A group of municipal works departments buys attachments for its 3 t excavators by tender. Its crews clear rubble, old kerbs and buried rubbish, often beside roads where the machine can't move about. They need a hydraulic sorting grab that picks up mixed material, lets loose soil fall out, and turns without end so that a kerb can be set down at any angle.

The grab works outdoors in mud, dust and frost. Stones will jam under one jaw while the other is free, and that must bend nothing. A burst supply hose must not drop the load. When a load swings the grab against its drive, the drive must yield. Crews change worn cutting edges on site with hand tools, and grease with an ordinary gun.

The maker is a steel fabrication and machining shop. It has no foundry or forge, and its press brake bends plate only along straight lines.

| Need | Target or limit |
|---|---|
| Yearly volume | 150 |
| Opening between edges | 870 mm |
| Width of cutting edges | 400 mm |
| Payload | 400 kg |
| Height, closed, to top of coupler mount | 900 mm at most |
| Mass with hoses | 180 kg at most |
| Sideways push at the edges, any direction | 15 kN |
| Force between edges | 6 kN open, 8 kN closed |
| Closing time | 1 s at most |
| Turning | Endless; 700 Nm; half a turn in 2 s |
| Lumps that must fall through | up to 20 mm |
| Edge wear before the jaws stop meeting | 10 mm |
| Jaw supply | 300 bar, 20 l/min |
| Turning supply | 160 bar, 10 l/min |
| Hose couplings | ISO 16028, size 12 |
| Mount | CW05 wedge coupler, 175 mm wide, 40 mm hook throat |

# The design

**What the jobs do to the grab**

Three cases size it.
- Push: 15 kN at the closed edges acts 563 mm below the slewing ring's track, so 15 × 0.563 = 8.4 kNm tilts the ring.
- Jam: one jaw takes the whole closing effort.
- Payload: 400 kg is 4 kN on two shells, small beside the others.

**Design decisions**

1. **Two hinges, 374 mm apart.** A single central hinge with the same 60° swing needs a reach of 435 / sin 60° = 502 mm. Two hinges need only 386 mm of depth when closed. The single hinge would make the grab about 931 mm high, over the limit; this layout is 815 mm.

2. **One cylinder lying across, and a link that times the shells.**
   - An upright cylinder, 289 mm between pins, doesn't fit in the 140 mm between hinges and deck. It would add about 150 mm of height.
   - Two cylinders of 42 mm bore give the same area, but still need timing and double the seals.
   - The cylinder runs from the right hinge pin to a lever on the left shell. A 317 mm link joins that lever to one on the right shell. Both levers are 100 mm and stand square to the link at half stroke, so the shells match when open and when closed.

3. **A 60 mm bore.** The 1 s limit allows about 67 mm at 20 l/min, and the 6 kN open force needs about 54 mm. At 300 bar, 60 mm gives 30 × 2,827 = 84.8 kN. Closed, its arm about the left hinge is 97.5 mm, so 8.3 kNm is shared by two shells 386 mm deep. With the link's arms of 90 and 82 mm about the two hinges, that gives 8.3 / (0.386 × (1 + 90 / 82)), about 10.2 kN between the edges. Open, it is about 7.4 kN. The rod is 35 mm. Closing uses 94 mm of the 100 mm stroke, with 1 mm behind it for full opening and the rest for edge wear.

4. **Shells that sieve and wear.**
   - Each skin is 6 mm wear steel of 450 HB, folded in flat facets because the brake bends only straight lines.
   - Eighteen slots, 22 mm wide, let 20 mm lumps through.
   - Cheeks of 8 mm and a 60 × 10 mm cross tube make the shell stiff.
   - The 15 mm blade is held by five M12 screws and can be changed on site.

5. **Pivots nested side by side.** At the right hinge the cylinder's eye, short levers, frame bosses and shell supports sit next to each other with 1 mm gaps, which keeps the pin's bending short. Pins are 42CrMo4, 34.9 mm. The cylinder's thrust in double shear gives 84,800 / (2 × 957) = 44 MPa. Bending is higher; it depends on how much of it the levers and cross tubes take over, so the pins belong in the jam test. They run in hardened bushes, each greased. On three pins, castle nuts on disc springs take up the weldments' width tolerance; a split clamp holds the fourth.

6. **Turning through a gear, not on the motor's shaft.** A motor on the axis would need about 275 cm³ a turn for 700 Nm even without losses, and would block the oil's way.
   - A bought crossed-roller ring, rated 12 kNm, carries the tilt.
   - A 100 cm³ orbital motor hangs beside the axis under the deck. It gives about 210 Nm at 160 bar; 60 : 14 teeth raise that to about 850 Nm after losses.
   - Speed is 10 / 0.1 × 14 / 60 = 23 rpm.
   - A 61908 bearing supports the pinion's hub beside the teeth.
   - A relief cartridge at 175 bar lets the drive yield. There is no brake; trapped oil holds position, but it leaks slowly through the motor, so creep under a steady side load is to be tested.

7. **Oil through the middle.** Endless turning rules out plain hoses. A swivel with a 50 mm rotor, four galleries and five seals stands in the ring's 112 mm bore. It floats 0.3 mm between the rotor's foot and its cover, so only turned lengths set that play.

8. **A frame with a hole where it works hardest.** The motor reaches through the front side plate. A bridge of 43 × 10 mm stays below its window and ties the hinges together. The deck is 20 mm, the sides 10 mm, the front one of S690 steel; a bulkhead and two ribs brace the sides against the deck.

9. **Holding the load.** A bought overcentre valve sits on the cylinder's ports, so a burst hose doesn't release the oil behind the piston. About 75 bar in the opening line unlocks it.

10. **Hoses.** Four supply hoses in coiled-wire guards leave through windows in the hook plates and loop behind the head. DN6 hose is chosen for its 45 mm bend radius. The price is speed: 20 l/min in a 6 mm bore is about 12 m/s, which heats oil and loses pressure while the jaws move. It doesn't reduce the stalled force.

**Making 150 a year**

- Plates: laser cut and welded, mostly S355. The S690 front side is welded with limited heat, so that it keeps its strength. No forming die is needed.
- Lugs, bosses and cylinder eyes: bored after welding, so that heat doesn't spoil their line.
- Deck: ring seat, swivel bore and motor bore cut in one set-up from above.
- Pins, hardened bushes, rod and rotor: turned and ground. Gland and piston: turned.
- Pinion: hobbed from 16MnCr5 and case hardened.
- Bought: ring, motor, bearing, valves, seals, hoses, screws.

**Putting it together**

1. Weld and paint the frame, head, shells and link; press in the bushes. Assemble the cylinder with its overcentre valve.
2. Fit the connection block with its four short hoses, the motor and the pinion to the frame; two of the hoses go to the motor.
3. Screw on the slewing ring, gear case and head, then the swivel.
4. Place link and cylinder, hang the shells, and secure the four pins.
5. Connect the other two short hoses to the cylinder; fit blades, guard and supply hoses; grease, bleed and test both circuits.

For service, the blades unbolt, the guard comes off with four screws, and eleven nipples take an ordinary gun.

**Does it do the job?**

- Opening 870 mm: met, with the cylinder fully retracted.
- Edge width 400 mm: met. The deck's nose turns with the shells and reaches 210 mm from the axis, so on one side it always stands 10 mm outside that width.
- Payload 400 kg: to be tested. In the closed shells, 4 kN at 187 mm from the hinges is 0.75 kNm, a small part of the jaws' 8.3 kNm.
- Height: met, 815 mm closed against 900 mm.
- Mass: met, 162 kg against 180 kg.
- Push of 15 kN: the ring has 12 against 8.4 kNm. The frame is to be tested; if one side plate takes the whole push, I estimate about 305 MPa at its worst corner, against 355 MPa yield in the rear plate and 690 MPa in the front one. That leaves the rear plate 16%, the thinnest margin I have estimated in the frame.
- One jaw jammed: to be tested. The estimate is 340 MPa in the front side plate, the highest stress in the frame. S355, with 355 MPa yield, would leave only 4% for a jam that will recur, so this plate is cut from S690 steel, whose 690 MPa yield is about twice the estimate. Higher yield doesn't lengthen the life of its welds, so their fatigue under repeated jams must be worked out, and the plate must pass the jam test, before release. Thicker plate would crowd the motor's way in past the bridge and the hose behind it.
- Edge force: met, 7.4 kN open and 10.2 kN closed, where 6 and 8 kN are asked.
- Closing time: 0.8 s from swept volume; to be tested because of the small hoses.
- Turning: met, endless, 850 Nm for the 700 Nm needed, half a turn in 1.3 s of the 2 s allowed.
- Lumps of 20 mm: met, 22 mm slots.
- Edge wear: met, about 14 mm before the cheeks meet, for a need of 10 mm. The spacer between the short levers then clears the barrel by less than 3 mm.
- Burst hose and yielding drive: provided by the two valves; to be tested.
- Edge change: met, with five screws and nuts a blade. Greasing: the nipples are standard; the gun's reach to those inside the frame is to be tested.
- Couplings: met, ISO 16028, size 12.
- Supplies: fittings and couplings are rated 350 bar or more for the 300 bar supply; the hose's own rating must still be specified. The supply hoses' tightest bends are about 48 mm, little above their least radius, so their routing must be kept.
- Coupler: hook plates stand 184 mm apart for the 175 mm coupler, with a 40 mm throat; fit to be tested.
- Mud, dust and frost: ring, swivel and rod have seals and wipers, and the gear has a case; how long they last outdoors is to be tested.
- Volume of 150: no tooling beyond fixtures, but whether the shop has the hours for about three grabs a week isn't shown and must be worked out.

design.py (build123d, millimetres) builds the pieces and their assembly, and ends with product, the parts list, where each made piece names the folder of its shop programs. Its other words: bodies: what moves as one, the first standing still; joins: how the copies of a body hold; joints: a tree, each at 0 in the pose drawn; stops: copies that meet at the end of a range; loops: pins that close a linkage; couples: gears, screws, belts and cables; cables: drawn only; order: each copy with the way it comes from, and how far; show: about six seconds of the product at work; stands: false if it is held, hung or bolted down; mounted: what a wall, door or bench holds; set: formed after fitting; part_of: the larger machine; digs: goes into the ground; in_place: wound, tied or threaded where it sits; carries: the load of its use; yearly: how many are made in a year; spec: the ratings, loads, sizes and flows of such a product; drives: what moves each axis; tools: tool points with their payload. Part 1 of 3:

FILE: design.py
"""Sorting grab for a 3 t excavator: two slotted shells, one cylinder with a timing link, an endless rotator and a hook head."""
from dataclasses import dataclass
from math import acos, asin, atan2, cos, degrees, hypot, pi, radians, sin, sqrt, tan

from build123d import *


def polar(radius, angle, z=0):
    return Vector(radius * cos(radians(angle)), radius * sin(radians(angle)), z)


UP, DOWN, LEFT, RIGHT, FRONT, BACK = (0, 0, 1), (0, 0, -1), (-1, 0, 0), (1, 0, 0), (0, -1, 0), (0, 1, 0)
TAP_DRILL = {6: 5, 8: 6.8, 10: 8.5, 12: 10.2}
PITCH = {6: 1, 8: 1.25, 10: 1.5, 12: 1.75}


@dataclass
class Drilling:
    """A drilled hole: its mouth, direction, diameter and full depth, and its thread if it has one."""
    at: tuple
    along: tuple
    d: float
    depth: float
    tap: float = 0
    tap_depth: float = 0
    pitch: float = 0


def tapped(at, along, size, thread, depth=None):
    return Drilling(at, along, TAP_DRILL[size], depth or thread + 3 * PITCH[size], size, thread, PITCH[size])


# ---------------------------------------------------------------- main sizes
WIDTH = 400
HINGE_X, HINGE_Z = 187, 355
WELD_GAP = 0.2  # the weld beads are left undrawn
LIP_PRESS = 0.6  # seal lips stand so far into their faces
STUD_L, PORT_THREAD_L, PORT_DEPTH = 12, 14.5, 19  # DIN 3852 oil ports, for studs with a face seal

# Shells, measured from their hinge: x outward, y up
TUBE_AT, TUBE_D, TUBE_WALL = (79, 15), 60, 10
EDGE, BLADE_TILT = (243, -354), 6
BLADE_H, BLADE_T, BLADE_BEVEL = 105, 15, 10
BOLT_COUNT, BOLT_PITCH, BOLT_UP, BOLT_HOLE, BOLT_SINK = 5, 80, 50, 13.5, 26.9
LIP_FROM, LIP_TO, LIP_T = 22, 107, 10
INNER_WIDTH, CHEEK_T, CHEEK_NOSE, CHEEK_TIP = 364, 8, 45, (219, -327)
CHEEK_BACK, CHEEK_THROAT = (75, -140, 196), (81, -177, -121)
SKIN_T, SKIN_NOTCH, SKIN_TOP, SKIN_FACET, SKIN_HEADINGS = 6, 26.5, 70, 58, (-15, -33, -51, -69, -87)
SKIN_RADII = [24] * len(SKIN_HEADINGS)
SLOT_L, SLOT_W, SLOT_PITCH = 47, 22, 92
SLOT_ROWS, FIRST_ROW_AT, ROW_PITCH = [4, 3, 4, 3, 4], 84, 48
SUPPORT_Y, SUPPORT_T, COLLAR_R, EYE_R = 133, 15, 40, 34
LEVER_T, LEVER_EYE_R, LONG_LEVER_Y, SHORT_LEVER_Y, LEVER_NIPPLE = 20, 36, 33, 39, 85
LONG_LEVER_WAIST, SHORT_LEVER_WAIST = (42, 260, -205), (92, -82, -56)
SPACER_D, SPACER_WALL = 50, 5  # it clears the barrel to the end of the stroke, which worn blades use up

# Linkage: both levers stand square to the link at half stroke, so the shells are symmetric when open and when closed.
# The shells swing 60 degrees on 94 of the cylinder's 100 stroke; fully retracted, the edges stand 870 apart.
LEVER = 100
SWING = degrees(atan2(EDGE[0], -EDGE[1]) + asin(HINGE_X / hypot(*EDGE)))
LEVER_MID = degrees(acos(LEVER / HINGE_X))
UPPER_ARM, LOWER_ARM = polar(LEVER, LEVER_MID - SWING / 2), polar(LEVER, 180 + LEVER_MID + SWING / 2)
UPPER_PIN = Vector(-HINGE_X + UPPER_ARM.X, 0, HINGE_Z + UPPER_ARM.Y)
LOWER_PIN = Vector(HINGE_X + LOWER_ARM.X, 0, HINGE_Z + LOWER_ARM.Y)
LEFT_HINGE, RIGHT_HINGE = Vector(-HINGE_X, 0, HINGE_Z), Vector(HINGE_X, 0, HINGE_Z)
LINK_L = (UPPER_PIN - LOWER_PIN).length
LINK_ANGLE = degrees(atan2(UPPER_PIN.Z - LOWER_PIN.Z, UPPER_PIN.X - LOWER_PIN.X))
LINK_Y, LINK_T, LINK_HALF, LINK_BLEND, LINK_BOSS_D, LINK_BOSS_T = 60, 15, 20, 40, 52, 6
LINK_WEB_AT, LINK_WEB_L, LINK_WEB_T, LINK_WEB_DROP = 90, 70, 8, 4
OPEN_LENGTH = (UPPER_PIN - RIGHT_HINGE).length
CLOSING = (polar(LEVER, LEVER_MID + SWING / 2) - Vector(2 * HINGE_X, 0)).length - OPEN_LENGTH

# Pins and bushes
PIN_BORE, PIN_D, SEAT_D, BUSH_D = 35, 34.9, 42, 42.05
LONG_BUSH, BASE_BUSH, LEVER_BUSH = 64, 30, LEVER_T  # each is pressed in until it is flush with its seat's mouth
GREASE_GROOVES = [(36.6, 5), (40.8, 6)]  # inside and outside, so that a bush takes grease however it is turned
FLAG_T, FLAG_R, FLAG_REACH, FLAG_W, STUB_D, STUB_L = 8, 23, 34, 14, 25, 14
KEEPER_FROM, KEEPER_TO, KEEPER_W = 25, 43, 32
NUT_THREAD, NUT_PITCH, NUT_AF, NUT_H, NUT_SLOT = 24, 2, 36, 27, 8  # DIN 935 M24 x 2
LOW_NUT_H = 19  # DIN 979 M24 x 2, on the lower pin, whose end passes behind the front side
SPRING_D, SPRING_BORE, SPRING_T = 50, 25.4, 1.25  # DIN 2093 C 50
# A pin's shoulder lies inside its lug. The nut is run down until the spring is flat, and backed off to the next slot:
# that takes up 2 either way in the weldment's width, and the lugs feel only the spring's 1.5 kN.
PIN_SPARE, SHOULDER_IN, SPRING_CONE = 5, 3, 0.5  # a pin stands out of its lug by its nut's height and the spare length
NUT_AT = SPRING_CONE + SPRING_T
SPLIT_PIN_DOWN = 3  # from the nut's top
HINGE_GRIP, LINK_GRIP = 2 * (SUPPORT_Y + SUPPORT_T), 2 * (LINK_Y + LINK_T)
NECK_D, CLAMP_T, CLAMP_L, CLAMP_H, CLAMP_SPAN, CLAMP_GAP = 26, 12, 52, 20, 38, 1
NECK_FROM, NECK_TO, UPPER_PIN_L = LINK_GRIP - 1, LINK_GRIP + 16, LINK_GRIP + 20  # the clamp is set against the link, anywhere on the neck

# Frame
SIDE_Y, SIDE_T, SIDE_TOP_X, SIDE_EAR_R = 110, 10, 124, 41
SIDE_KEEL, SIDE_FOOT, SIDE_WAIST = (40, 477, 200), (146, 294, 10), (206, 450, -55)
BOSS_D, BOSS_Y, BOSS_L, BOSS_BORE = 60, 60, 72, 37  # 1 clear of the short levers and supports
BELLY_X, BELLY_T, BELLY_Z = (-135, 20), 6, 290
# A bulkhead and two ribs brace the sides against the deck, for a push of 15 kN along the hinges.
BULKHEAD_X, BULKHEAD_T, BULKHEAD_TOP_Y, BULKHEAD_OPENING = -56, 8, 60, [(70, 350, 16), (70, 430, 16)]
RIB_ANGLE, RIB_T, RIB_FOOT_W, RIB_TOP_W = 125, 8, 30, 45
# The bridge under the motor's window ties the hinges together. The motor passes in front of it, and moves back once its shaft is in the deck.
MOTOR_WINDOW, MOTOR_WINDOW_Z, MOTOR_WINDOW_R, HAND_HOLE_D, SPANNER_WINDOW = 92, 320, 25, 72, (80, 88)
DECK_Z, DECK_T, DECK_R, DECK_CORNER, EDGE_R = 495, 20, 140, (112, 108, 18), 3
NOSE_ROOT, NOSE_SHOULDER, NOSE_TIP = (96, -135, -8), (77, -147, 10), (0, -170, 40)
DECK_TOP = DECK_Z + DECK_T
RIB_L = (DECK_Z - HINGE_Z + RIB_T / 2 * cos(radians(RIB_ANGLE))) / sin(radians(RIB_ANGLE)) - BOSS_D / 2
GUARD_X, GUARD_FACE, GUARD_Y, GUARD_Z, GUARD_H, GUARD_T, GUARD_RADII = 85, 37, -199, 310, 184, 5, [6] * 4
POST_W, POST_D, POST_Z, GUARD_SCREWS_Z, GUARD_SINK = 15, 20, 315, (335, 445), 13.4
POST_L = DECK_Z - POST_Z
SIDE_OUT = SIDE_Y + SIDE_T

# Rotator
MODULE, PINION_TEETH, RING_TEETH, SHIFT, BACKLASH = 4, 14, 60, 0.3, 0.2
MOTOR_Y = -MODULE * (PINION_TEETH + RING_TEETH) / 2
RECESS, RACE_BORE, RACE_D, RACE_H, COLLAR_D = 1, 112, 168, 28, 224
RING_Z, RING_FACE = 520, 25
ROLLER, TRACK_Z, COLLAR_BORE = 10, 17, 158
STRETCH, V_RING_PRESS = 0.978, 1.8  # the ring's two seals are stretched onto their seats; the upper one wipes the skirt
SEAT_Z, RACE_SEAT = DECK_TOP - RECESS, (RACE_BORE - 2, RACE_D + 0.2)
# A push of 15 kN at the blades tilts the ring with 8.4 kN m. With prying, that is 40 kN on a race screw and 32 kN on a head screw, of 60 kN preload.
RING_SCREW, RING_HOLE, RING_THREAD_L = 12, 13.5, 26
RACE_SCREWS = [polar(67, 22.5 * (k + 0.5)) for k in range(16)]
HEAD_SCREWS = [polar(100, 30 * (k + 0.5)) for k in range(12)]
MOTOR_PILOT, MOTOR_PILOT_H, MOTOR_SPAN, MOTOR_FLANGE = 82.55, 6.35, 106.4, 14  # SAE J744 A two-bolt flange
MOTOR_D, MOTOR_L, MOTOR_PORT_Y, MOTOR_PORTS = 90, 136, 52, [(-18, -52), (18, -43)]
SHAFT_D, SHAFT_L, KEY_W, KEY_H, KEY_L, KEY_SEAT, KEY_Z, KEYWAY_TO = 25, 54, 8, 7, 32, 8.5, 34, 15.8  # DIN 6885 key
SHOULDER_D, SHOULDER_H, SHAFT_INSIDE = 30, 11, 40
BEARING_BORE, BEARING_D, BEARING_W = 40, 62, 12  # 61908
# The motor flange holds motor and bearing in line, and its spigot sets the gears' centres in the deck.
MOUNT_T, MOUNT_BORE, MOUNT_SPIGOT_D, MOUNT_H, PILOT_DEPTH, BEARING_SEAT = 12, 72, 71.96, 31, 8, BEARING_D - 0.01
MOTOR_Z = DECK_Z - MOUNT_T
PINION_Z = MOTOR_Z + SHOULDER_H
HUB_L, TEETH_FROM, PINION_H, PINION_WELL_D, PINION_WELL_Z, WASHER_T = 20, 25, 51, 34, 44, 3
PINION_D = MODULE * (PINION_TEETH + 2 + 2 * SHIFT)
# Gear case: skirt, pinion cap and two lugs, welded tight and bedded on the deck in flange sealant. The seal's track runs on over the pinion's window.
SKIRT_R, SKIRT_T, SKIRT_H, SKIRT_WINDOW, SKIRT_NIPPLE_Z = 127, 5, 38, (27, 31.5), 17  # window: degrees, height
SKIRT_OUT = SKIRT_R + SKIRT_T
SKIRT_LUG_AT, SKIRT_LUG_ANGLES, SKIRT_LUG_R, SKIRT_LUG_W, SKIRT_LUG_T = 144, (45, 135), 11, 30, 8
CAP_R, CAP_WALL, CAP_H, CAP_LID, CAP_EAR, CAP_EAR_R, CAP_EAR_H = 43, 6, 35, 3, (51, 14), 7, 10

# Head: hook plates for a CW05 wedge coupler, 175 wide; outline as (y, z, radius)
BASE_Z, BASE_T, BASE_X, BASE_Y, BASE_R, BASE_HOLE = 555, 15, 120, 137, 135, 114
BASE_TOP, COLLAR_SEAT = BASE_Z + BASE_T, COLLAR_D + 0.2
HOOK_X, HOOK_T = 92, 25
HOOK_OUTLINE = [(-132, BASE_TOP, 0), (132, BASE_TOP, 0), (123, 734, 40), (98, 756, 10), (110, 722, -20), (62, 718, -22),
                (22, 724, 15), (-32, 712, -36), (-42, 660, 12), (-80, 668, -22), (-108, 681, 5), (-153, 681, 5), (-148, 632, 10)]
HOOK_WINDOW, HOOK_ARCH = (32, 624, 112, 46), 80  # the arch leaves room for two head screws and their key
LUG_Y, LUG_Z, LUG_W, LUG_H = -155, 630, 33, 56
WEB_Y, WEB_T, WEB_H = 122, 10, 78
RING_NIPPLE = (0, -RACE_D / 2)

# Oil swivel, measured from the ring's seat
# The housing turns on two guide bands, between the rotor's foot and the cover, so that only turned lengths set its end float.
ROTOR_BORE, ROTOR_D, ROTOR_FOOT, ROTOR_TOP, END_FLOAT = 50.2, 49.92, -12, 121, 0.3
FOOT_BORE, FOOT_D, FOOT_T, FACE_RING_D, SPIGOT_FROM = 62, 61.92, 5, 60, 3
FACE_RING_T, FLANGE_D, FLANGE_TOP, SPIGOT_D, SWIVEL_NECK_D = 2, 140, 83, 110, 62
COVER_D, COVER_T, COVER_STEP_D, COVER_CAP_D, COVER_CAP_T = 68, 12, 56, 48, 3
FLANGE_GAP, GASKET_D, GASKET_T = 2, 121, 3  # a foam ring under the flange keeps water out of the slewing ring
HOUSING_FOOT, FLANGE_UNDER, HOUSING_TOP = ROTOR_FOOT + FOOT_T + FACE_RING_T, BASE_TOP + FLANGE_GAP - SEAT_Z, ROTOR_TOP - FACE_RING_T - END_FLOAT
GALLERIES, GALLERY_D, GALLERY_W = [17, 33, 49, 65], 64, 7.5
SWIVEL_SEALS, SWIVEL_SEAL_D, SEAL_GROOVE = [9, 25, 41, 57, 73], 56, 4.15
SWIVEL_BANDS, SWIVEL_WIPER, BAND_PLAY = [(54, -2.5, 6), (54, 100, 6)], 113, 0.06  # grooves: diameter, from, width
PORT_R, RISER_R, ROTOR_HOLES_R, PASSAGE_D, ROTOR_PASSAGE_D = 47, 43, 15, 7, 8
OVERRUN = 3  # oil holes run past each other, so that they meet at full bore
PORTS = {"close": (240, 0), "open": (300, 1), "left": (120, 2), "right": (60, 3)}  # angle, gallery
ROTOR_WAYS = {"close": 120, "open": 60, "left": 300, "right": 240}
DOGS, DOG_NOTCH = [polar(FLANGE_D / 2, angle) for angle in (-20, 100, 220, 260)], 18  # screw heads carry the housing round and let it float by 1
RELIEF_AT, RELIEF_SEAT, RELIEF_NOSE, RELIEF_GROOVE = (45, 0), (11, 27.5), 10.9, (8.5, -25.5, 2)  # an O-ring on the nose, in a reamed seat, parts the two lines
LONG_SCREWS, SINK_D, SINK_H = [(-ROTOR_HOLES_R, 0), (ROTOR_HOLES_R, 0)], 15, 9
DOWELS, DOWEL_D, DOWEL_L = [polar(20, angle) for angle in (28, 152, 208)], 5, 16  # they take the seals' drag, and the rotor fits one way only
BLOCK_X, BLOCK_Y, BLOCK_T, BLOCK_PORT_Z, BLOCK_SCREWS = 42, 40, 26, -15, [(x, y) for x in (-28, 28) for y in (-30, 30)]
BLOCK_SPIGOT, O_RING_WELL = SEAT_Z + ROTOR_FOOT - DECK_Z, (12.4, 1.5)

# Cylinder 60 / 35, stroke 100, measured from the base pin along the rod; x is up
BORE, BARREL_D, ROD_BORE, ROD_D, STROKE, OVERTRAVEL = 60, 75, 35, 34.95, 100, 1
CYLINDER_EYE_D, EYE_FLAT, BASE_EYE_W, ROD_EYE_W = 65, 27, 76, LONG_BUSH
BARREL_FROM, BOTTOM, PISTON_L, PISTON_HUB, PISTON_HUB_D = 32, 42, 46, 14, 44
# Both main welds go through the whole section: the barrel's is a V of 60 degrees on the base's spigot, the rod's a cone of 45 degrees on a locating pip.
V_ROOT, V_HALF, ROD_CONE, PIP_D, PIP_L = BORE + 1, 4, 14, 6, 3
BASE_COLLAR, BASE_BLANK_D, BASE_WAIST = 24, 108, (44.5, 8, -12)
GLAND_IN, GLAND_L, GLAND_THREAD, GLAND_PITCH, GLAND_THREAD_FROM = 44, 54, 64, 1.5, 25
GLAND_AT = BOTTOM + PISTON_L + STROKE
BARREL_TO = GLAND_AT + GLAND_IN
CYLINDER_PORTS, PORT_UP, PORT_TOP, PORT_W, PORT_L = (BOTTOM + 11, GLAND_AT + 4), 49, 60, 30, 24
PORT_ROUND = 10  # a port block's top passes under the connection block as the barrel rocks
ROD_THREAD, ROD_PITCH, ROD_THREAD_L, ROD_PILOT, ROD_TAIL = 24, 2, 30, 26, 44
ROD_AT = BOTTOM + OVERTRAVEL + PISTON_L - ROD_TAIL
ROD_L = round(OPEN_LENGTH - EYE_FLAT - ROD_AT, 2)
GUIDE_D, GUIDE_L, GUIDE_TIGHT, GUIDE_PLAY = 41, 20, 0.08, 0.08  # pressing closes the bush's bore by its interference
PISTON_SEAL, GUIDE_BANDS, PISTON_O_RING = (52, 27, 6), [(56, 17, 6), (56, 37, 6)], (29.2, 38, 2.65)  # grooves: diameter, from, width
GLAND_O_RING, GLAND_CORD, BACKUP_T, ROD_SEAL, WIPER = (55.2, 12, 5.6), 3, 1.4, (43, 30, 6), (41, 46, 5)
BACKUP_AT = sum(GLAND_O_RING[1:]) - BACKUP_T
PISTON_D, GLAND_NOSE_D, GLAND_BORE = 59.7, 59.94, 35.25  # gaps of 0.15 behind the polyurethane seals and 0.03 behind the back-up ring
VALVE_X, VALVE_T, VALVE_Z, CARTRIDGE_X, CARTRIDGE_Z, PILOT_PORT_Z = (39, 71), 26, (40, 120), 56, 80, 106
VALVE_Y = (PORT_W + VALVE_T) / 2
VALVE_PORTS = [Plane((CARTRIDGE_X, PORT_W / 2 + VALVE_T, CARTRIDGE_Z), x_dir=UP, z_dir=BACK), Plane((VALVE_X[1], VALVE_Y, PILOT_PORT_Z), x_dir=UP, z_dir=RIGHT)]  # close, open

# Hoses: elbow (heading, rise), the way through the hook plate and round the head, then tail and mouth of the coupling
HOSE_D, ADAPTER_H, ELBOW_R, ELBOW_REACH, END_REACH, BANJO_UP, COUPLING_L = 13, 9, 14, 60, 45, 9, 120
HOSE_GRIP, COIL_D, COIL_WIRE, COIL_PITCH, COIL_LAP = 30, 16.8, 2.4, 6, 9
FERRULE_D, FERRULE_NECK, FERRULE_NECK_L = 18, COIL_D - COIL_WIRE - 0.15, COIL_LAP + COIL_WIRE
SUPPLY = {
    "left": ((30, 49), [(68, 80, 644), (108, 68, 618), (178, 91, 596), (226, 210, 533), (165, 365, 503), (50, 374, 560), (-48, 300, 620), (-68, 170, 678), (-66, 20, 697), (-66, -90, 703)], (-73, -138, 695), (-94, -248, 647)),
    "open": ((28, 28), [(110, 6, 627), (160, 65, 583), (205, 205, 496), (160, 335, 480), (60, 348, 538), (-3, 280, 606), (-33, 140, 660), (-47, 10, 670), (-54, -95, 670)], (-61, -152, 655), (-82, -260, 606)),
    "close": ((152, 28), [(-110, 6, 627), (-170, 62, 592), (-208, 185, 528), (-185, 315, 462), (-105, 355, 482), (-42, 285, 575), (-55, 150, 656), (-66, 20, 658), (-76, -90, 655)], (-88, -178, 618), (-128, -275, 585)),
    "right": ((150, 28), [(-66, 78, 632), (-108, 71, 621), (-162, 104, 581), (-183, 205, 500), (-159, 289, 471), (-105, 316, 504), (-76, 255, 592), (-79, 145, 660), (-80, 20, 678), (-91, -95, 706)], (-106, -168, 701), (-132, -276, 656)),
}
# Inner hoses: turn of the banjos at the block and at the drive, and the way between them, clear of the link in every pose
INNER = {
    "close": ((0, 11), [(83, 60, 467), (102, 82, 421), (88, 89, 373), (40, 98, 351), (-1, 100, 374), (-8, 86, 422), (25, 63, 449)]),
    "open": ((226, 140), [(51, -52, 420), (74, -77, 398), (114, -79, 390), (145, -61, 403), (152, -32, 428)]),
    "left": ((200, 110), [(54, -89, 436), (65, -101, 401), (64, -100, 356), (34, -101, 317), (-6, -95, 314), (-36, -89, 345)]),
    "right": ((6, 55), [(87, -43, 482), (128, -41, 449), (127, -54, 400), (86, -76, 378)]),
}

# ---------------------------------------------------------------- turned outlines, as (diameter, z)


def sleeve(d, z0, z1, edge):
    """A diameter chamfered at both ends; edge is negative in a bore."""
    return [(d - 2 * edge, z0), (d, z0 + abs(edge)), (d, z1 - abs(edge)), (d - 2 * edge, z1)]


PIN_STUB = [(STUB_D - 2, -STUB_L), (STUB_D, 1 - STUB_L), (STUB_D, 0), (PIN_D, 0)]


def pin_relief(grip):
    return (NUT_THREAD - 3, grip - SHOULDER_IN, 4.15)


def pin_outline(grip, nut_h):
    shoulder, end = grip - SHOULDER_IN, grip + nut_h + PIN_SPARE
    return [*PIN_STUB, (PIN_D, shoulder - 1.5), (PIN_D - 2, shoulder), (NUT_THREAD, shoulder), (NUT_THREAD, end - 1.5), (NUT_THREAD - 3, end)]


UPPER_PIN_OUT = [*PIN_STUB, (PIN_D, UPPER_PIN_L - 2), (PIN_D - 2, UPPER_PIN_L)]
UPPER_PIN_NECK = (NECK_D, NECK_FROM, NECK_TO - NECK_FROM)
BOSS_OUT, BOSS_SHOULDER = sleeve(BOSS_D, 0, BOSS_L, 1), BOSS_L - LONG_BUSH
BOSS_IN = [(BOSS_BORE + 2, 0), (BOSS_BORE, 1), (BOSS_BORE, BOSS_SHOULDER), (SEAT_D, BOSS_SHOULDER), (SEAT_D, BOSS_L - 1), (SEAT_D + 2, BOSS_L)]
ROD_EYE_OUT, ROD_EYE_IN = sleeve(CYLINDER_EYE_D, -ROD_EYE_W / 2, ROD_EYE_W / 2, 1), sleeve(SEAT_D, -ROD_EYE_W / 2, ROD_EYE_W / 2, -1)
BASE_OUT = [(BASE_BLANK_D, -CYLINDER_EYE_D), (BASE_BLANK_D, BASE_COLLAR - (BASE_BLANK_D - BARREL_D) / 2), (BARREL_D, BASE_COLLAR), (BARREL_D, BARREL_FROM - V_HALF),
            (V_ROOT, BARREL_FROM), (BORE - 0.2, BARREL_FROM), (BORE - 0.2, BOTTOM - 1), (BORE - 2.2, BOTTOM)]
BARREL_OUT = [(V_ROOT, BARREL_FROM), (BARREL_D, BARREL_FROM + V_HALF), (BARREL_D, BARREL_TO - 0.5), (BARREL_D - 1, BARREL_TO)]
BARREL_RELIEF = (GLAND_THREAD + 0.5, GLAND_AT + GLAND_THREAD_FROM - 1, 3.15)
BARREL_IN = [(BORE, BARREL_FROM), (BORE, BARREL_RELIEF[1] - 3), (BORE + 2, BARREL_RELIEF[1]), (GLAND_THREAD, BARREL_RELIEF[1]), (GLAND_THREAD, BARREL_TO - 0.5), (GLAND_THREAD + 1, BARREL_TO)]
ROD_OUT = [(ROD_THREAD - 3, 0), (ROD_THREAD, 1.5), (ROD_THREAD, ROD_THREAD_L), (ROD_PILOT - 0.05, ROD_THREAD_L + 2), (ROD_PILOT - 0.05, ROD_TAIL), (ROD_D - 2, ROD_TAIL), (ROD_D, ROD_TAIL + 3),
           (ROD_D, ROD_L - ROD_CONE), (PIP_D + 1, ROD_L), (PIP_D - 0.1, ROD_L), (PIP_D - 0.1, ROD_L + PIP_L - 1), (PIP_D - 1.1, ROD_L + PIP_L - 0.5)]
ROD_RELIEF = (ROD_THREAD - 3, ROD_THREAD_L - 4.15, 4.15)
PISTON_OUT = [(PISTON_HUB_D - 2, 0), (PISTON_HUB_D, 1), (PISTON_HUB_D, PISTON_HUB), *sleeve(PISTON_D, PISTON_HUB, PISTON_L, 0.5)]
PISTON_IN = [(ROD_THREAD, 0), (ROD_THREAD, ROD_THREAD_L), (ROD_PILOT, ROD_THREAD_L), (ROD_PILOT, PISTON_L - 0.5), (ROD_PILOT + 1, PISTON_L)]
GLAND_OUT = [(49, 0), (50, 0.5), (50, 8), (GLAND_NOSE_D - 2, 8), (GLAND_NOSE_D, 9), (GLAND_NOSE_D, GLAND_THREAD_FROM), (GLAND_THREAD - 2, GLAND_THREAD_FROM), (GLAND_THREAD, GLAND_THREAD_FROM + 1),
             (GLAND_THREAD, GLAND_IN), (BARREL_D - 1, GLAND_IN), (BARREL_D - 1, GLAND_L - 1), (BARREL_D - 3, GLAND_L)]
GLAND_INSIDE = [(GUIDE_D + 1, 0), (GUIDE_D, 0.5), (GUIDE_D, GUIDE_L), (GLAND_BORE, GUIDE_L), (GLAND_BORE, GLAND_L)]
GLAND_RELIEF = (GLAND_THREAD - 2.4, GLAND_IN - 4.15, 4.15)
GUIDE_OUT, GUIDE_IN = sleeve(GUIDE_D + GUIDE_TIGHT, 0, GUIDE_L, 0.5), sleeve(ROD_D + GUIDE_PLAY + GUIDE_TIGHT, 0, GUIDE_L, -0.5)
PINION_OUT = [(BEARING_BORE - 1, 0), (BEARING_BORE + 0.01, 0.5), (BEARING_BORE + 0.01, HUB_L), (45, HUB_L), (45, TEETH_FROM), (PINION_D, TEETH_FROM), (PINION_D, PINION_H)]
PINION_IN = [(SHAFT_D + 1, 0), (SHAFT_D, 0.5), (SHAFT_D, PINION_WELL_Z), (PINION_WELL_D, PINION_WELL_Z), (PINION_WELL_D, PINION_H)]
HOUSING_OUT = [(FACE_RING_D - 1, HOUSING_FOOT), (FACE_RING_D, HOUSING_FOOT + 0.5), (FACE_RING_D, SPIGOT_FROM), (SPIGOT_D - 2, SPIGOT_FROM), (SPIGOT_D, SPIGOT_FROM + 1),
               (SPIGOT_D, FLANGE_UNDER), (FLANGE_D, FLANGE_UNDER), (FLANGE_D, FLANGE_UNDER + 14), (FLANGE_D - 18, FLANGE_TOP),
               (SWIVEL_NECK_D, FLANGE_TOP), (SWIVEL_NECK_D, HOUSING_TOP - 1), (SWIVEL_NECK_D - 2, HOUSING_TOP)]
HOUSING_IN = sleeve(ROTOR_BORE, HOUSING_FOOT, HOUSING_TOP, -1)
HOUSING_GROOVES = {"gallery": [(GALLERY_D, z - GALLERY_W / 2, GALLERY_W) for z in GALLERIES], "guide band groove": SWIVEL_BANDS,
                   "seal groove": [(SWIVEL_SEAL_D, z - SEAL_GROOVE / 2, SEAL_GROOVE) for z in (*SWIVEL_SEALS, SWIVEL_WIPER)]}
ROTOR_OUT = [(FOOT_D - 1, ROTOR_FOOT), (FOOT_D, ROTOR_FOOT + 0.5), (FOOT_D, ROTOR_FOOT + FOOT_T), (ROTOR_D, ROTOR_FOOT + FOOT_T), (ROTOR_D, ROTOR_TOP - 3), (ROTOR_D - 2, ROTOR_TOP)]
COVER_TOP = COVER_T + COVER_CAP_T
COVER_OUT = [*sleeve(COVER_D, 0, COVER_T, 1.5), (COVER_STEP_D, COVER_T), (COVER_STEP_D, COVER_TOP - 1), (COVER_STEP_D - 2, COVER_TOP)]

# ---------------------------------------------------------------- drilled holes


def grease_hole(radius, angle, z, centre=(0, 0)):
    """M6 for a DIN 71412 nipple, from a round outside into the bush seat."""
    return tapped(Vector(centre) + polar(radius, angle, z), polar(-1, angle), 6, 7, radius - SEAT_D / 2 + 3)


def cross_drilling(angle, gallery):
    """From the swivel housing's outside into a gallery; its mouth takes an M8 x 1 plug."""
    z = GALLERIES[gallery]
    r = (FLANGE_D if z > FLANGE_UNDER else SPIGOT_D) / 2
    return Drilling(polar(r, angle, z), polar(-1, angle), PASSAGE_D, r - GALLERY_D / 2 + 1, 8, 10, 1)


def split_pin_at(grip, nut_h):
    return grip + NUT_AT + nut_h - SPLIT_PIN_DOWN


def split_pin_hole(grip, nut_h):
    return [Drilling((NUT_THREAD / 2, 0, split_pin_at(grip, nut_h)), LEFT, 5, NUT_THREAD + 1)]


BOSS_HOLES = [grease_hole(BOSS_D / 2, 90, BOSS_L - LONG_BUSH / 2)]
EYE_HOLES, BASE_HOLES = [grease_hole(CYLINDER_EYE_D / 2, 90, 0)], [grease_hole(CYLINDER_EYE_D / 2, 0, 0)]
SKIRT_HOLES = [tapped((0, SKIRT_OUT, SKIRT_NIPPLE_Z), FRONT, 6, SKIRT_T + 2, SKIRT_T + 4)]
SPACER_HOLES = [grease_hole(SPACER_D / 2, 0, 0)]
LONG_LEVER_EYE, SHORT_LEVER_EYE = (-UPPER_ARM.X, UPPER_ARM.Y), (LOWER_ARM.X, LOWER_ARM.Y)
LONG_LEVER_HOLES = [grease_hole(LEVER_EYE_R, LEVER_NIPPLE, LEVER_T / 2, LONG_LEVER_EYE)]
POST_HOLES = [tapped((POST_W / 2, 0, z - POST_Z), LEFT, 6, POST_W + 2) for z in GUARD_SCREWS_Z]
CLAMP_HOLES = [Drilling((x, CLAMP_H, CLAMP_T / 2), FRONT, 6.6, CLAMP_H + 1) for x in (-CLAMP_SPAN / 2, CLAMP_SPAN / 2)]
CLAMP_THREADS = [tapped(hole.at, FRONT, 6, CLAMP_H + 2) for hole in CLAMP_HOLES]
BARREL_LOCK = tapped((BARREL_D / 2, 0, BARREL_TO - 10), LEFT, 6, 8, 10)
BARREL_PORTS = [Drilling((BARREL_D / 2, 0, z), LEFT, PASSAGE_D, 9) for z in CYLINDER_PORTS]
PISTON_LOCK = tapped((PISTON_HUB_D / 2, 0, PISTON_HUB / 2), LEFT, 8, 13, 15)
GLAND_HOLES = [Drilling((0, y, GLAND_L), DOWN, 6, 6) for y in (-29, 29)]
PORT_BLOCK_HOLES = [Drilling((PORT_UP, PORT_W / 2, 0), FRONT, 12.5, PORT_DEPTH, 14, PORT_THREAD_L, 1.5), Drilling((BARREL_D / 2 - 1, 0, 0), RIGHT, PASSAGE_D, 9)]
CROSS_DRILLINGS = [cross_drilling(*port) for port in PORTS.values()] + [cross_drilling(0, 2), cross_drilling(0, 3)]
HOUSING_PORTS = [Drilling(polar(PORT_R, angle, FLANGE_TOP), DOWN, 16.5, PORT_DEPTH, 18, PORT_THREAD_L, 1.5) for angle, _ in PORTS.values()]
HOUSING_RISERS = [Drilling(polar(RISER_R, angle, FLANGE_TOP - 14), DOWN, 6.5, FLANGE_TOP - 14 - GALLERIES[k] + OVERRUN) for angle, k in PORTS.values() if k < 3]
RELIEF_CAVITY = [Drilling((*RELIEF_AT, FLANGE_TOP), DOWN, 14.5, 21.5, 16, 12.5, 1.5), Drilling((*RELIEF_AT, FLANGE_TOP), DOWN, RELIEF_SEAT[0] - 0.2, RELIEF_SEAT[1] + 0.5)]
RELIEF_WAY = Drilling((*RELIEF_AT, FLANGE_TOP - RELIEF_SEAT[1]), DOWN, 5, FLANGE_TOP - RELIEF_SEAT[1] - GALLERIES[2] + 1)
ROTOR_HOLES = ([Drilling(polar(ROTOR_HOLES_R, a, ROTOR_FOOT), UP, ROTOR_PASSAGE_D, GALLERIES[PORTS[way][1]] - ROTOR_FOOT + OVERRUN) for way, a in ROTOR_WAYS.items()]
               + [Drilling(polar(ROTOR_BORE / 2, a, GALLERIES[PORTS[way][1]]), polar(-1, a), 6.5, ROTOR_BORE / 2 - ROTOR_HOLES_R + OVERRUN) for way, a in ROTOR_WAYS.items()]
               + [Drilling((x, y, ROTOR_FOOT), UP, DOWEL_D + 0.1, DOWEL_L / 2 + 1) for x, y, _ in DOWELS]
               + [Drilling((x, y, z), way, 9, (ROTOR_TOP - ROTOR_FOOT) / 2 + 1) for x, y in LONG_SCREWS for z, way in ((ROTOR_FOOT, UP), (ROTOR_TOP, DOWN))])
BLOCK_WAYS = {way: polar(ROTOR_HOLES_R, a, BLOCK_SPIGOT) for way, a in ROTOR_WAYS.items()}
BLOCK_PORTS = {way: Drilling((BLOCK_X, p.Y, BLOCK_PORT_Z), LEFT, 12.5, PORT_DEPTH, 14, PORT_THREAD_L, 1.5) if p.X > 0 else
               Drilling((p.X, BLOCK_Y if p.Y > 0 else -BLOCK_Y, BLOCK_PORT_Z), FRONT if p.Y > 0 else BACK, 12.5, PORT_DEPTH, 14, PORT_THREAD_L, 1.5) for way, p in BLOCK_WAYS.items()}
BLOCK_PASSAGES = [Drilling(h.at, h.along, 6.5, hypot(h.at[0] - BLOCK_WAYS[way].X, h.at[1] - BLOCK_WAYS[way].Y) + OVERRUN) for way, h in BLOCK_PORTS.items()]
BLOCK_RISERS = [Drilling(p, DOWN, PASSAGE_D, BLOCK_SPIGOT - BLOCK_PORT_Z + OVERRUN) for p in BLOCK_WAYS.values()]
BLOCK_THREADS = [tapped((x, y, BLOCK_SPIGOT), DOWN, 8, 16) for x, y in LONG_SCREWS]
BLOCK_DOWELS = [Drilling((x, y, BLOCK_SPIGOT), DOWN, DOWEL_D, DOWEL_L / 2) for x, y, _ in DOWELS]
MOTOR_SCREWS = [(-MOTOR_SPAN / 2, MOTOR_Y), (MOTOR_SPAN / 2, MOTOR_Y)]
CAP_EARS = [(-CAP_EAR[0], CAP_EAR[1]), CAP_EAR]
CAP_SCREWS, SKIRT_SCREWS = [(x, MOTOR_Y + y) for x, y in CAP_EARS], [polar(SKIRT_LUG_AT, angle) for angle in SKIRT_LUG_ANGLES]
CASE_THREADS = [tapped((x, y, DECK_T), DOWN, 6, 14) for x, y, *_ in CAP_SCREWS + SKIRT_SCREWS]
BLADE_BOLTS = [((k - (BOLT_COUNT - 1) / 2) * BOLT_PITCH, BOLT_UP) for k in range(BOLT_COUNT)]

# ---------------------------------------------------------------- sketches and features that many pieces share
STANDING, HANGING = (Align.CENTER, Align.CENTER, Align.MIN), (Align.CENTER, Align.CENTER, Align.MAX)


def outline(circles):
    """Tangents and arcs, anticlockwise round circles (x, y, radius); radius 0 is a corner, a negative one a hollow."""
    tangents = []
    for (x0, y0, r0), (x1, y1, r1) in zip(circles, circles[1:] + circles[:1]):
        heading = degrees(atan2(y1 - y0, x1 - x0) - asin((r1 - r0) / hypot(x1 - x0, y1 - y0)))
        tangents.append((Vector(x0, y0) + polar(r0, heading - 90), Vector(x1, y1) + polar(r1, heading - 90)))
    with BuildSketch(mode=Mode.PRIVATE) as sketch:
        with BuildLine():
            for (start, end), (onward, _) in zip(tangents, tangents[1:] + tangents[:1]):
                Line(start, end)
                if (onward - end).length > 1e-6:
                    TangentArc(end, onward, tangent=end - start)
        make_face()
    return sketch.sketch


def section(outside, inside=None):
    """Half section of a round piece."""
    inside = inside or [(0, outside[0][1]), (0, outside[-1][1])]
    with BuildSketch(Plane.XZ, mode=Mode.PRIVATE) as sketch:
        Polygon(*dict.fromkeys((d / 2, z) for d, z in outside + inside[::-1]), align=None)
    return sketch.sketch


def band(d0, d1, z, width):
    return section([(max(d0, d1), z), (max(d0, d1), z + width)], [(min(d0, d1), z), (min(d0, d1), z + width)])


def groove(grooves, to):
    for d, z, width in grooves:
        revolve(band(d, to, z, width), Axis.Z, mode=Mode.SUBTRACT)


def drill(holes):
    for h in holes:
        thread = [(h.tap, -0.5), (h.tap, h.tap_depth), (h.d, h.tap_depth)] if h.tap else [(h.d, -0.5)]
        shape = section(thread + [(h.d, h.depth), (0, h.depth + 0.3 * h.d)])
        revolve(Plane(Vector(h.at), z_dir=Vector(h.along)) * shape, Axis(h.at, h.along), mode=Mode.SUBTRACT)


def pierce(places, d):
    with Locations(*[tuple(p) for p in places]):
        Hole(d / 2)


def bore(places, d, thickness):
    """A bored hole through a plate, with a lead-in at its upper face."""
    with Locations(*[(x, y, thickness) for x, y in places]):
        CounterSinkHole(d / 2, d / 2 + 0.5, counter_sink_angle=90)


def inward_of(corners):
    return [(Vector(b) - Vector(a)).normalized().cross(Vector(UP)) for a, b in zip(corners, corners[1:])]


def bend_centres(corners, thickness, radii):
    inward = inward_of(corners)
    return [Vector(c) + (m + n) * ((r + thickness) / (1 + m.dot(n))) for c, r, m, n in zip(corners[1:], radii, inward, inward[1:])]


def folded(corners, thickness, radii):
    """Section of a sheet whose outer face runs clockwise through the corners, with these inner radii."""
    first, last, inward = Vector(corners[0]), Vector(corners[-1]), inward_of(corners)
    bends = list(zip(bend_centres(corners, thickness, radii), radii))
    stations = [(first, 0), (first + inward[0] * thickness, 0), *[(c, -r) for c, r in bends],
                (last + inward[-1] * thickness, 0), (last, 0), *[(c, r + thickness) for c, r in bends[::-1]]]
    return outline([(p.X, p.Y, r) for p, r in stations])


def gear(teeth, shift):
    """Involute spur teeth, 20 degrees, with a tooth on +X."""
    pitch_r, pressure = MODULE * teeth / 2, radians(20)
    base_r, root_r, tip_r = pitch_r * cos(pressure), pitch_r + MODULE * (shift - 1.25), pitch_r + MODULE * (shift + 1)
    at_base = (MODULE * (pi / 2 + 2 * shift * tan(pressure)) - BACKLASH) / (2 * pitch_r) + tan(pressure) - pressure
    foot_r = max(base_r, root_r)
    radii = [foot_r + (tip_r - foot_r) * (k / 4) ** 1.5 for k in range(5)]
    flank = [(r, degrees(at_base - tan(acos(base_r / r)) + acos(base_r / r))) for r in radii]
    step, foot, tip = 360 / teeth, flank[0][1], flank[-1][1]
    with BuildSketch(mode=Mode.PRIVATE) as sketch:
        with BuildLine():
            for mid in (k * step for k in range(teeth)):
                for side in (-1, 1):
                    Spline(*[polar(r, mid + side * a) for r, a in flank])
                    if foot_r > root_r:
                        Line(polar(root_r, mid + side * foot), polar(foot_r, mid + side * foot))
                CenterArc((0, 0), tip_r, mid - tip, 2 * tip)
                CenterArc((0, 0), root_r, mid + foot, step - 2 * foot)
        make_face()
    return sketch.sketch


def hexagon(across, z):
    with BuildSketch(Plane.XY.offset(z), mode=Mode.PRIVATE) as sketch:
        RegularPolygon(across / 2, 6, major_radius=False)
    return sketch.sketch


def round_piece(outside, inside=None, holes=()):
    with BuildPart() as piece:
        revolve(section(outside, inside), Axis.Z)
        drill(holes)
    return piece.part


def ring(bore_d, outside_d, width):
    with BuildPart() as piece:
        revolve(band(bore_d, outside_d, 0, width), Axis.Z)
    return piece.part


def plate(length, width, thickness):
    with BuildPart() as piece:
        Box(length, width, thickness, align=STANDING)
    return piece.part


# ---------------------------------------------------------------- shells


def on_lip(up):
    """A point on the face between lip and blade, so far up from the edge."""
    p = Vector(EDGE) + polar(up, 90 - BLADE_TILT)
    return p.X, p.Y


def skin_corners():
    """Corners of the skin's outer face, from the top of the cross tube to the top of the lip."""
    corners = [Vector(TUBE_AT) + polar(TUBE_D / 2 + SKIN_T, 90 + SKIN_HEADINGS[0])]
    for k, heading in enumerate(SKIN_HEADINGS[:-1]):
        corners.append(corners[-1] + polar(SKIN_FACET if k else SKIN_TOP, heading))
    end, slope, outward = Vector(on_lip(LIP_TO)), polar(1, SKIN_HEADINGS[-1]), polar(1, -BLADE_TILT)
    return [*corners, corners[-1] + slope * ((end - corners[-1]).dot(outward) / slope.dot(outward)), end]


def skin_notches(lever_y):
    """Middle and width of the notches for the hinge supports and levers."""
    return sorted((side * (y + t / 2), t + 2 * WELD_GAP) for side in (-1, 1) for y, t in ((SUPPORT_Y, SUPPORT_T), (lever_y, LEVER_T)))


def slot_rows():
    """How far each row lies along the flat, and the places of its slots across it."""
    return [(FIRST_ROW_AT + row * ROW_PITCH, [(k - (count - 1) / 2) * SLOT_PITCH for k in range(count)]) for row, count in enumerate(SLOT_ROWS)]


def bent_slot(middle_line, at):
    """A slot that is cut in the flat: after bending, each of its ends stands square to its own facet."""
    ends = [(at + way * SLOT_L / 2) / middle_line.length for way in (-1, 1)]
    with BuildPart(mode=Mode.PRIVATE) as slot:
        for off in (-2 * SKIN_T, 2 * SKIN_T):
            a, b = (middle_line @ end + Vector(UP).cross(middle_line % end) * off for end in ends)
            with BuildSketch(Plane((a + b) / 2, x_dir=b - a, z_dir=Vector(UP).cross(b - a))):
                SlotOverall((b - a).length, SLOT_W)
        loft()
    return slot.part


def skin(lever_y):
    corners = skin_corners()
    inward, creases = inward_of(corners), bend_centres(corners, SKIN_T / 2, [0] * len(SKIN_RADII))
    middle_line = FilletPolyline(corners[0] + inward[0] * SKIN_T / 2, *creases, corners[-1] + inward[-1] * SKIN_T / 2, radius=SKIN_RADII[0] + SKIN_T / 2).wire()
    with BuildPart() as piece:
        extrude(folded(corners, SKIN_T, SKIN_RADII), INNER_WIDTH / 2, both=True)
        for at, places in slot_rows():
            slot = bent_slot(middle_line, at)
            with Locations(*[(0, 0, across) for across in places]):
                add(slot, mode=Mode.SUBTRACT)
        with BuildSketch(Plane(corners[0], x_dir=polar(1, SKIN_HEADINGS[0]), z_dir=-inward[0])):
            for middle, width in skin_notches(lever_y):
                with Locations((0, middle)):
                    Rectangle(2 * SKIN_NOTCH, width)
        extrude(amount=2 * SKIN_T, both=True, mode=Mode.SUBTRACT)
    return piece.part


def make_driven_skin():
    return skin(LONG_LEVER_Y)


def make_following_skin():
    return skin(SHORT_LEVER_Y)


def make_cheek():
    with BuildPart() as piece:
        extrude(outline([(*TUBE_AT, CHEEK_NOSE), CHEEK_THROAT, (*CHEEK_TIP, 0), (*on_lip(LIP_FROM), 0), (*on_lip(LIP_TO), 0), CHEEK_BACK]), CHEEK_T, dir=UP)
        pierce([TUBE_AT], TUBE_D + WELD_GAP)
    return piece.part


def make_cross_tube():
    return ring(TUBE_D - 2 * TUBE_WALL, TUBE_D, WIDTH)


def make_lip():
    with BuildPart() as piece:
        with Locations((0, (LIP_FROM + LIP_TO) / 2)):
            Box(INNER_WIDTH, LIP_TO - LIP_FROM, LIP_T, align=STANDING)
        pierce(BLADE_BOLTS, BOLT_HOLE)
    return piece.part


def make_blade():
    with BuildPart() as piece:
        Box(WIDTH, BLADE_H, BLADE_T, align=(Align.CENTER, Align.MIN, Align.MIN))
        chamfer(piece.edges().group_by(Axis.Y)[0].sort_by(Axis.Z)[-1], BLADE_BEVEL)
        with Locations(*[(x, y, BLADE_T) for x, y in BLADE_BOLTS]):
            CounterSinkHole(BOLT_HOLE / 2, BOLT_SINK / 2, counter_sink_angle=90)
    return piece.part


def make_hinge_support():
    with BuildPart() as piece:
        extrude(outline([(0, 0, EYE_R), (*TUBE_AT, COLLAR_R)]), SUPPORT_T, dir=UP)
        pierce([TUBE_AT], TUBE_D + WELD_GAP)
        bore([(0, 0)], PIN_BORE, SUPPORT_T)
    return piece.part


def lever(circles, eye, holes=()):
    with BuildPart() as piece:
        extrude(outline(circles), LEVER_T, dir=UP)
        pierce([TUBE_AT], TUBE_D + WELD_GAP)
        bore([(0, 0)], PIN_BORE, LEVER_T)
        bore([eye], SEAT_D, LEVER_T)
        drill(holes)
    return piece.part


def make_long_lever():
    return lever([(0, 0, LEVER_EYE_R), (*TUBE_AT, COLLAR_R), LONG_LEVER_WAIST, (*LONG_LEVER_EYE, LEVER_EYE_R)], LONG_LEVER_EYE, LONG_LEVER_HOLES)


def make_short_lever():
    return lever([(0, 0, EYE_R), (*SHORT_LEVER_EYE, LEVER_EYE_R), SHORT_LEVER_WAIST, (*TUBE_AT, COLLAR_R)], SHORT_LEVER_EYE)


def make_lever_spacer():
    with BuildPart() as piece:
        revolve(band(SPACER_D - 2 * SPACER_WALL, SPACER_D, -SHORT_LEVER_Y, 2 * SHORT_LEVER_Y), Axis.Z)
        drill(SPACER_HOLES)
    return piece.part


# ---------------------------------------------------------------- link, pins and bushes


def make_link_plate():
    off = LINK_HALF + LINK_BLEND
    run = sqrt((EYE_R + LINK_BLEND + 1) ** 2 - off ** 2)
    with BuildPart() as piece:
        extrude(outline([(0, 0, EYE_R), (run, -off, -LINK_BLEND), (LINK_L - run, -off, -LINK_BLEND),
                         (LINK_L, 0, EYE_R), (LINK_L - run, off, -LINK_BLEND), (run, off, -LINK_BLEND)]), LINK_T, dir=UP)
        bore([(0, 0), (LINK_L, 0)], PIN_BORE, LINK_T)
    return piece.part


def make_link_boss():
    with BuildPart() as piece:
        Cylinder(LINK_BOSS_D / 2, LINK_BOSS_T, align=STANDING)
        bore([(0, 0)], PIN_BORE, LINK_BOSS_T)
    return piece.part


def make_link_web():
    return plate(LINK_WEB_L, 2 * LINK_Y, LINK_WEB_T)


def pin(shape, neck, holes=()):
    with BuildPart() as piece:
        revolve(section(shape), Axis.Z)
        groove([neck], PIN_D + 1)
        drill(holes)
    return piece.part


def nut_pin(grip, nut_h):
    return pin(pin_outline(grip, nut_h), pin_relief(grip), split_pin_hole(grip, nut_h))


def make_hinge_pin():
    return nut_pin(HINGE_GRIP, NUT_H)


def make_lower_pin():
    return nut_pin(LINK_GRIP, LOW_NUT_H)


def make_upper_pin():
    return pin(UPPER_PIN_OUT, UPPER_PIN_NECK)


def make_pin_flag():
    with BuildPart() as piece:
        with BuildSketch():
            Circle(FLAG_R)
            Rectangle(FLAG_REACH, FLAG_W, align=(Align.MIN, Align.CENTER))
        extrude(amount=FLAG_T)
        pierce([(0, 0)], STUB_D + WELD_GAP)
    return piece.part


def make_keeper():
    with BuildPart() as piece:
        with BuildSketch():
            with Locations(((KEEPER_FROM + KEEPER_TO) / 2, 0)):
                RectangleRounded(KEEPER_TO - KEEPER_FROM, KEEPER_W, 3)
            Rectangle(FLAG_REACH + 1, FLAG_W + 0.6, align=(Align.MIN, Align.CENTER), mode=Mode.SUBTRACT)
        extrude(amount=FLAG_T)
    return piece.part


def clamp_half(holes):
    with BuildPart() as piece:
        with BuildSketch():
            with Locations((0, (CLAMP_H + CLAMP_GAP) / 2)):
                RectangleRounded(CLAMP_L, CLAMP_H - CLAMP_GAP, 1)
            Circle(NECK_D / 2, mode=Mode.SUBTRACT)
        extrude(amount=CLAMP_T)
        drill(holes)
    return piece.part


def make_clamp_cap():
    return clamp_half(CLAMP_HOLES)


def make_clamp_body():
    return clamp_half(CLAMP_THREADS)


def bush_outlines(length):
    return sleeve(BUSH_D, 0, length, 0.8), sleeve(PIN_BORE, 0, length, -0.5)


def bush_grooves(length):
    return [(d, (length - width) / 2, width) for d, width in GREASE_GROOVES]


def bush_hole(length):
    return [Drilling((BUSH_D / 2, 0, length / 2), LEFT, 4, 5)]


def bush(length, fed):
    with BuildPart() as piece:
        revolve(section(*bush_outlines(length)), Axis.Z)
        if fed:
            inner, outer = bush_grooves(length)
            groove([inner], PIN_BORE - 1)
            groove([outer], BUSH_D + 1)
            drill(bush_hole(length))
    return piece.part


def make_long_bush():
    return bush(LONG_BUSH, True)


def make_base_bush():
    return bush(BASE_BUSH, False)


def make_lever_bush():
    return bush(LEVER_BUSH, True)

# ---------------------------------------------------------------- frame


def side_outline():
    half = [SIDE_KEEL, SIDE_FOOT, (HINGE_X, HINGE_Z, SIDE_EAR_R), SIDE_WAIST, (SIDE_TOP_X, DECK_Z, 0)]
    return outline(half + [(-x, z, r) for x, z, r in half[::-1]])


def make_front_side():
    with BuildPart() as piece:
        extrude(side_outline(), SIDE_T, dir=UP)
        pierce([(-HINGE_X, HINGE_Z), (HINGE_X, HINGE_Z)], BOSS_D + WELD_GAP)
        with BuildSketch():
            with Locations((0, DECK_Z)):
                RectangleRounded(MOTOR_WINDOW, 2 * (DECK_Z - MOTOR_WINDOW_Z), MOTOR_WINDOW_R)
        extrude(amount=SIDE_T, mode=Mode.SUBTRACT)
    return piece.part


def make_rear_side():
    with BuildPart() as piece:
        extrude(side_outline(), SIDE_T, dir=UP)
        pierce([(-HINGE_X, HINGE_Z), (HINGE_X, HINGE_Z)], BOSS_D + WELD_GAP)
        pierce([(UPPER_PIN.X, UPPER_PIN.Z), (-UPPER_PIN.X, UPPER_PIN.Z)], HAND_HOLE_D)  # for the upper pin and the hoses
        with BuildSketch():
            with Locations((0, DECK_Z)):
                SlotOverall(2 * SPANNER_WINDOW[1], SPANNER_WINDOW[0], rotation=90)
        extrude(amount=SIDE_T, mode=Mode.SUBTRACT)
    return piece.part


def make_frame_boss():
    return round_piece(BOSS_OUT, BOSS_IN, BOSS_HOLES)


def make_belly_plate():
    return plate(BELLY_X[1] - BELLY_X[0], 2 * SIDE_Y, BELLY_T)


def make_bulkhead():
    """Link and cylinder pass between its legs."""
    half = [*BULKHEAD_OPENING, (BULKHEAD_TOP_Y, DECK_Z, 0)]
    with BuildPart() as piece:
        with BuildSketch():
            with Locations((0, DECK_Z)):
                Rectangle(2 * SIDE_Y, DECK_Z - BELLY_Z - BELLY_T, align=(Align.CENTER, Align.MAX))
            add(outline(half + [(-y, z, r) for y, z, r in half[::-1]]), mode=Mode.SUBTRACT)
        extrude(amount=BULKHEAD_T)
    return piece.part


def make_side_rib():
    with BuildPart() as piece:
        with BuildSketch():
            Polygon((0, 0), (RIB_L, 0), (RIB_L, RIB_TOP_W), (0, RIB_FOOT_W), align=None)
        extrude(amount=RIB_T)
    return piece.part


def deck_outline():
    x, y, r = DECK_CORNER
    half = [NOSE_SHOULDER, NOSE_ROOT, (x, -y, r), (0, 0, DECK_R), (x, y, r)]
    return outline([NOSE_TIP] + half + [(0, 0, DECK_R)] + [(-u, v, w) for u, v, w in half[::-1]])


def make_deck():
    with BuildPart() as piece:
        extrude(deck_outline(), DECK_T, dir=UP)
        fillet(piece.edges().group_by(Axis.Z)[-1], EDGE_R)
        revolve(band(*RACE_SEAT, DECK_T - RECESS, RECESS), Axis.Z, mode=Mode.SUBTRACT)
        bore([(0, 0)], FOOT_BORE, DECK_T)
        bore([(0, MOTOR_Y)], MOUNT_BORE, DECK_T)
        with Locations(*[(x, y, DECK_T) for x, y in BLOCK_SCREWS]):
            CounterBoreHole(4.5, SINK_D / 2, SINK_H)
        pierce(RACE_SCREWS, RING_SCREW)
        pierce(MOTOR_SCREWS, 12)
        drill(CASE_THREADS)
    return piece.part


def guard_corners():
    half = [(GUARD_X, -SIDE_OUT - 0.5), (GUARD_X, GUARD_Y + GUARD_X - GUARD_FACE), (GUARD_FACE, GUARD_Y)]
    return half + [(-x, y) for x, y in half[::-1]]


GUARD_SEATS = [Plane((side * GUARD_X, -SIDE_OUT - POST_D / 2, z - GUARD_Z), z_dir=(side, 0, 0)) for side in (-1, 1) for z in GUARD_SCREWS_Z]


def make_guard():
    with BuildPart() as piece:
        extrude(folded(guard_corners(), GUARD_T, GUARD_RADII), GUARD_H, dir=UP)
        with Locations(*GUARD_SEATS):
            CounterSinkHole(3.3, GUARD_SINK / 2, 2 * GUARD_T, counter_sink_angle=90)
    return piece.part


def make_guard_post():
    with BuildPart() as piece:
        Box(POST_W, POST_D, POST_L, align=STANDING)
        drill(POST_HOLES)
    return piece.part


# ---------------------------------------------------------------- rotator


def make_pinion():
    with BuildPart() as piece:
        revolve(section(PINION_OUT[:-2]), Axis.Z)
        extrude(Plane.XY.offset(TEETH_FROM) * gear(PINION_TEETH, SHIFT), PINION_H - TEETH_FROM, dir=UP)
        revolve(section(PINION_IN), Axis.Z, mode=Mode.SUBTRACT)
        Box(KEYWAY_TO, KEY_W, PINION_H, align=(Align.MIN, Align.CENTER, Align.MIN), mode=Mode.SUBTRACT)
    return piece.part


def make_pinion_washer():
    return ring(9, PINION_WELL_D - 1, WASHER_T)


def make_skirt():
    """The butt seam lies on +X, dressed flush inside."""
    arc, height = SKIRT_WINDOW
    with BuildPart() as piece:
        revolve(band(2 * SKIRT_R, 2 * SKIRT_OUT, 0, SKIRT_H), Axis.Z)
        revolve(Rot(0, 0, -90 - arc / 2) * band(2 * SKIRT_R - 2, 2 * SKIRT_OUT + 2, 0, height), Axis.Z, arc, mode=Mode.SUBTRACT)
        drill(SKIRT_HOLES)
    return piece.part


def make_skirt_lug():
    root = SKIRT_R - SKIRT_LUG_AT
    with BuildPart() as piece:
        extrude(outline([(0, 0, SKIRT_LUG_R), (root, SKIRT_LUG_W / 2, 0), (root, -SKIRT_LUG_W / 2, 0)]), SKIRT_LUG_T, dir=UP)
        pierce([(-SKIRT_LUG_AT, 0)], 2 * SKIRT_OUT)
        pierce([(0, 0)], 6.6)
    return piece.part


def cap_plan(ears):
    with BuildSketch(mode=Mode.PRIVATE) as sketch:
        if ears:
            add(outline([(0, 0, CAP_R), (*CAP_EARS[1], CAP_EAR_R), (0, 0, CAP_R), (*CAP_EARS[0], CAP_EAR_R)]))
        else:
            Circle(CAP_R)
        with Locations((0, -MOTOR_Y)):
            Circle(SKIRT_OUT, mode=Mode.SUBTRACT)
    return sketch.sketch


def make_pinion_cap():
    with BuildPart() as piece:
        Cylinder(CAP_R, CAP_H, align=STANDING)
        fillet(piece.edges().sort_by(Axis.Z)[-1], EDGE_R)
        extrude(cap_plan(ears=False), CAP_H, dir=UP, mode=Mode.INTERSECT)
        extrude(cap_plan(ears=True), CAP_EAR_H, dir=UP)
        Cylinder(CAP_R - CAP_WALL, CAP_H - CAP_LID, align=STANDING, mode=Mode.SUBTRACT)
        pierce(CAP_EARS, 6.6)
    return piece.part


def raceway(play):
    """The square track that the crossed rollers fill."""
    half = round(ROLLER / sqrt(2))
    return [(RACE_D + play, TRACK_Z - half - play / 4), (RACE_D + 2 * half + play, TRACK_Z), (RACE_D + play, TRACK_Z + half + play / 4)]


def make_inner_race():
    with BuildPart() as piece:
        revolve(section([(RACE_D, 0), *raceway(0), (RACE_D, RACE_H)], [(RACE_BORE, 0), (RACE_BORE, RACE_H)]), Axis.Z)
        pierce(RACE_SCREWS, RING_HOLE)
    return piece.part


RING_FOOT, RING_TOP = RING_Z - SEAT_Z, BASE_Z + RECESS - SEAT_Z


def make_toothed_race():
    with BuildPart() as piece:
        extrude(Plane.XY.offset(RING_FOOT) * gear(RING_TEETH, -SHIFT), RING_FACE, dir=UP)
        revolve(section([(COLLAR_D, RING_FOOT + RING_FACE), (COLLAR_D, RING_TOP)]), Axis.Z)
        revolve(section([(RACE_D + 0.2, RING_FOOT), *raceway(0.2), (RACE_D + 0.2, RACE_H + 0.3), (COLLAR_BORE, RACE_H + 0.3), (COLLAR_BORE, RING_TOP)]), Axis.Z, mode=Mode.SUBTRACT)
        with Locations(*[(p.X, p.Y, RING_TOP) for p in HEAD_SCREWS]):
            Hole(RING_SCREW / 2, RING_THREAD_L)
        with Locations((*RING_NIPPLE, RING_TOP)):
            Hole(2, RING_TOP - TRACK_Z)  # grease way to the rollers
    return piece.part


def make_v_ring():
    lip_d = 2 * (SKIRT_R + V_RING_PRESS)
    return round_piece([(COLLAR_D + 16, 0), (COLLAR_D + 16, 2), (lip_d, 4), (lip_d, 6), (COLLAR_D + 16, 9)], [(COLLAR_D * STRETCH, 0), (COLLAR_D * STRETCH, 9)])
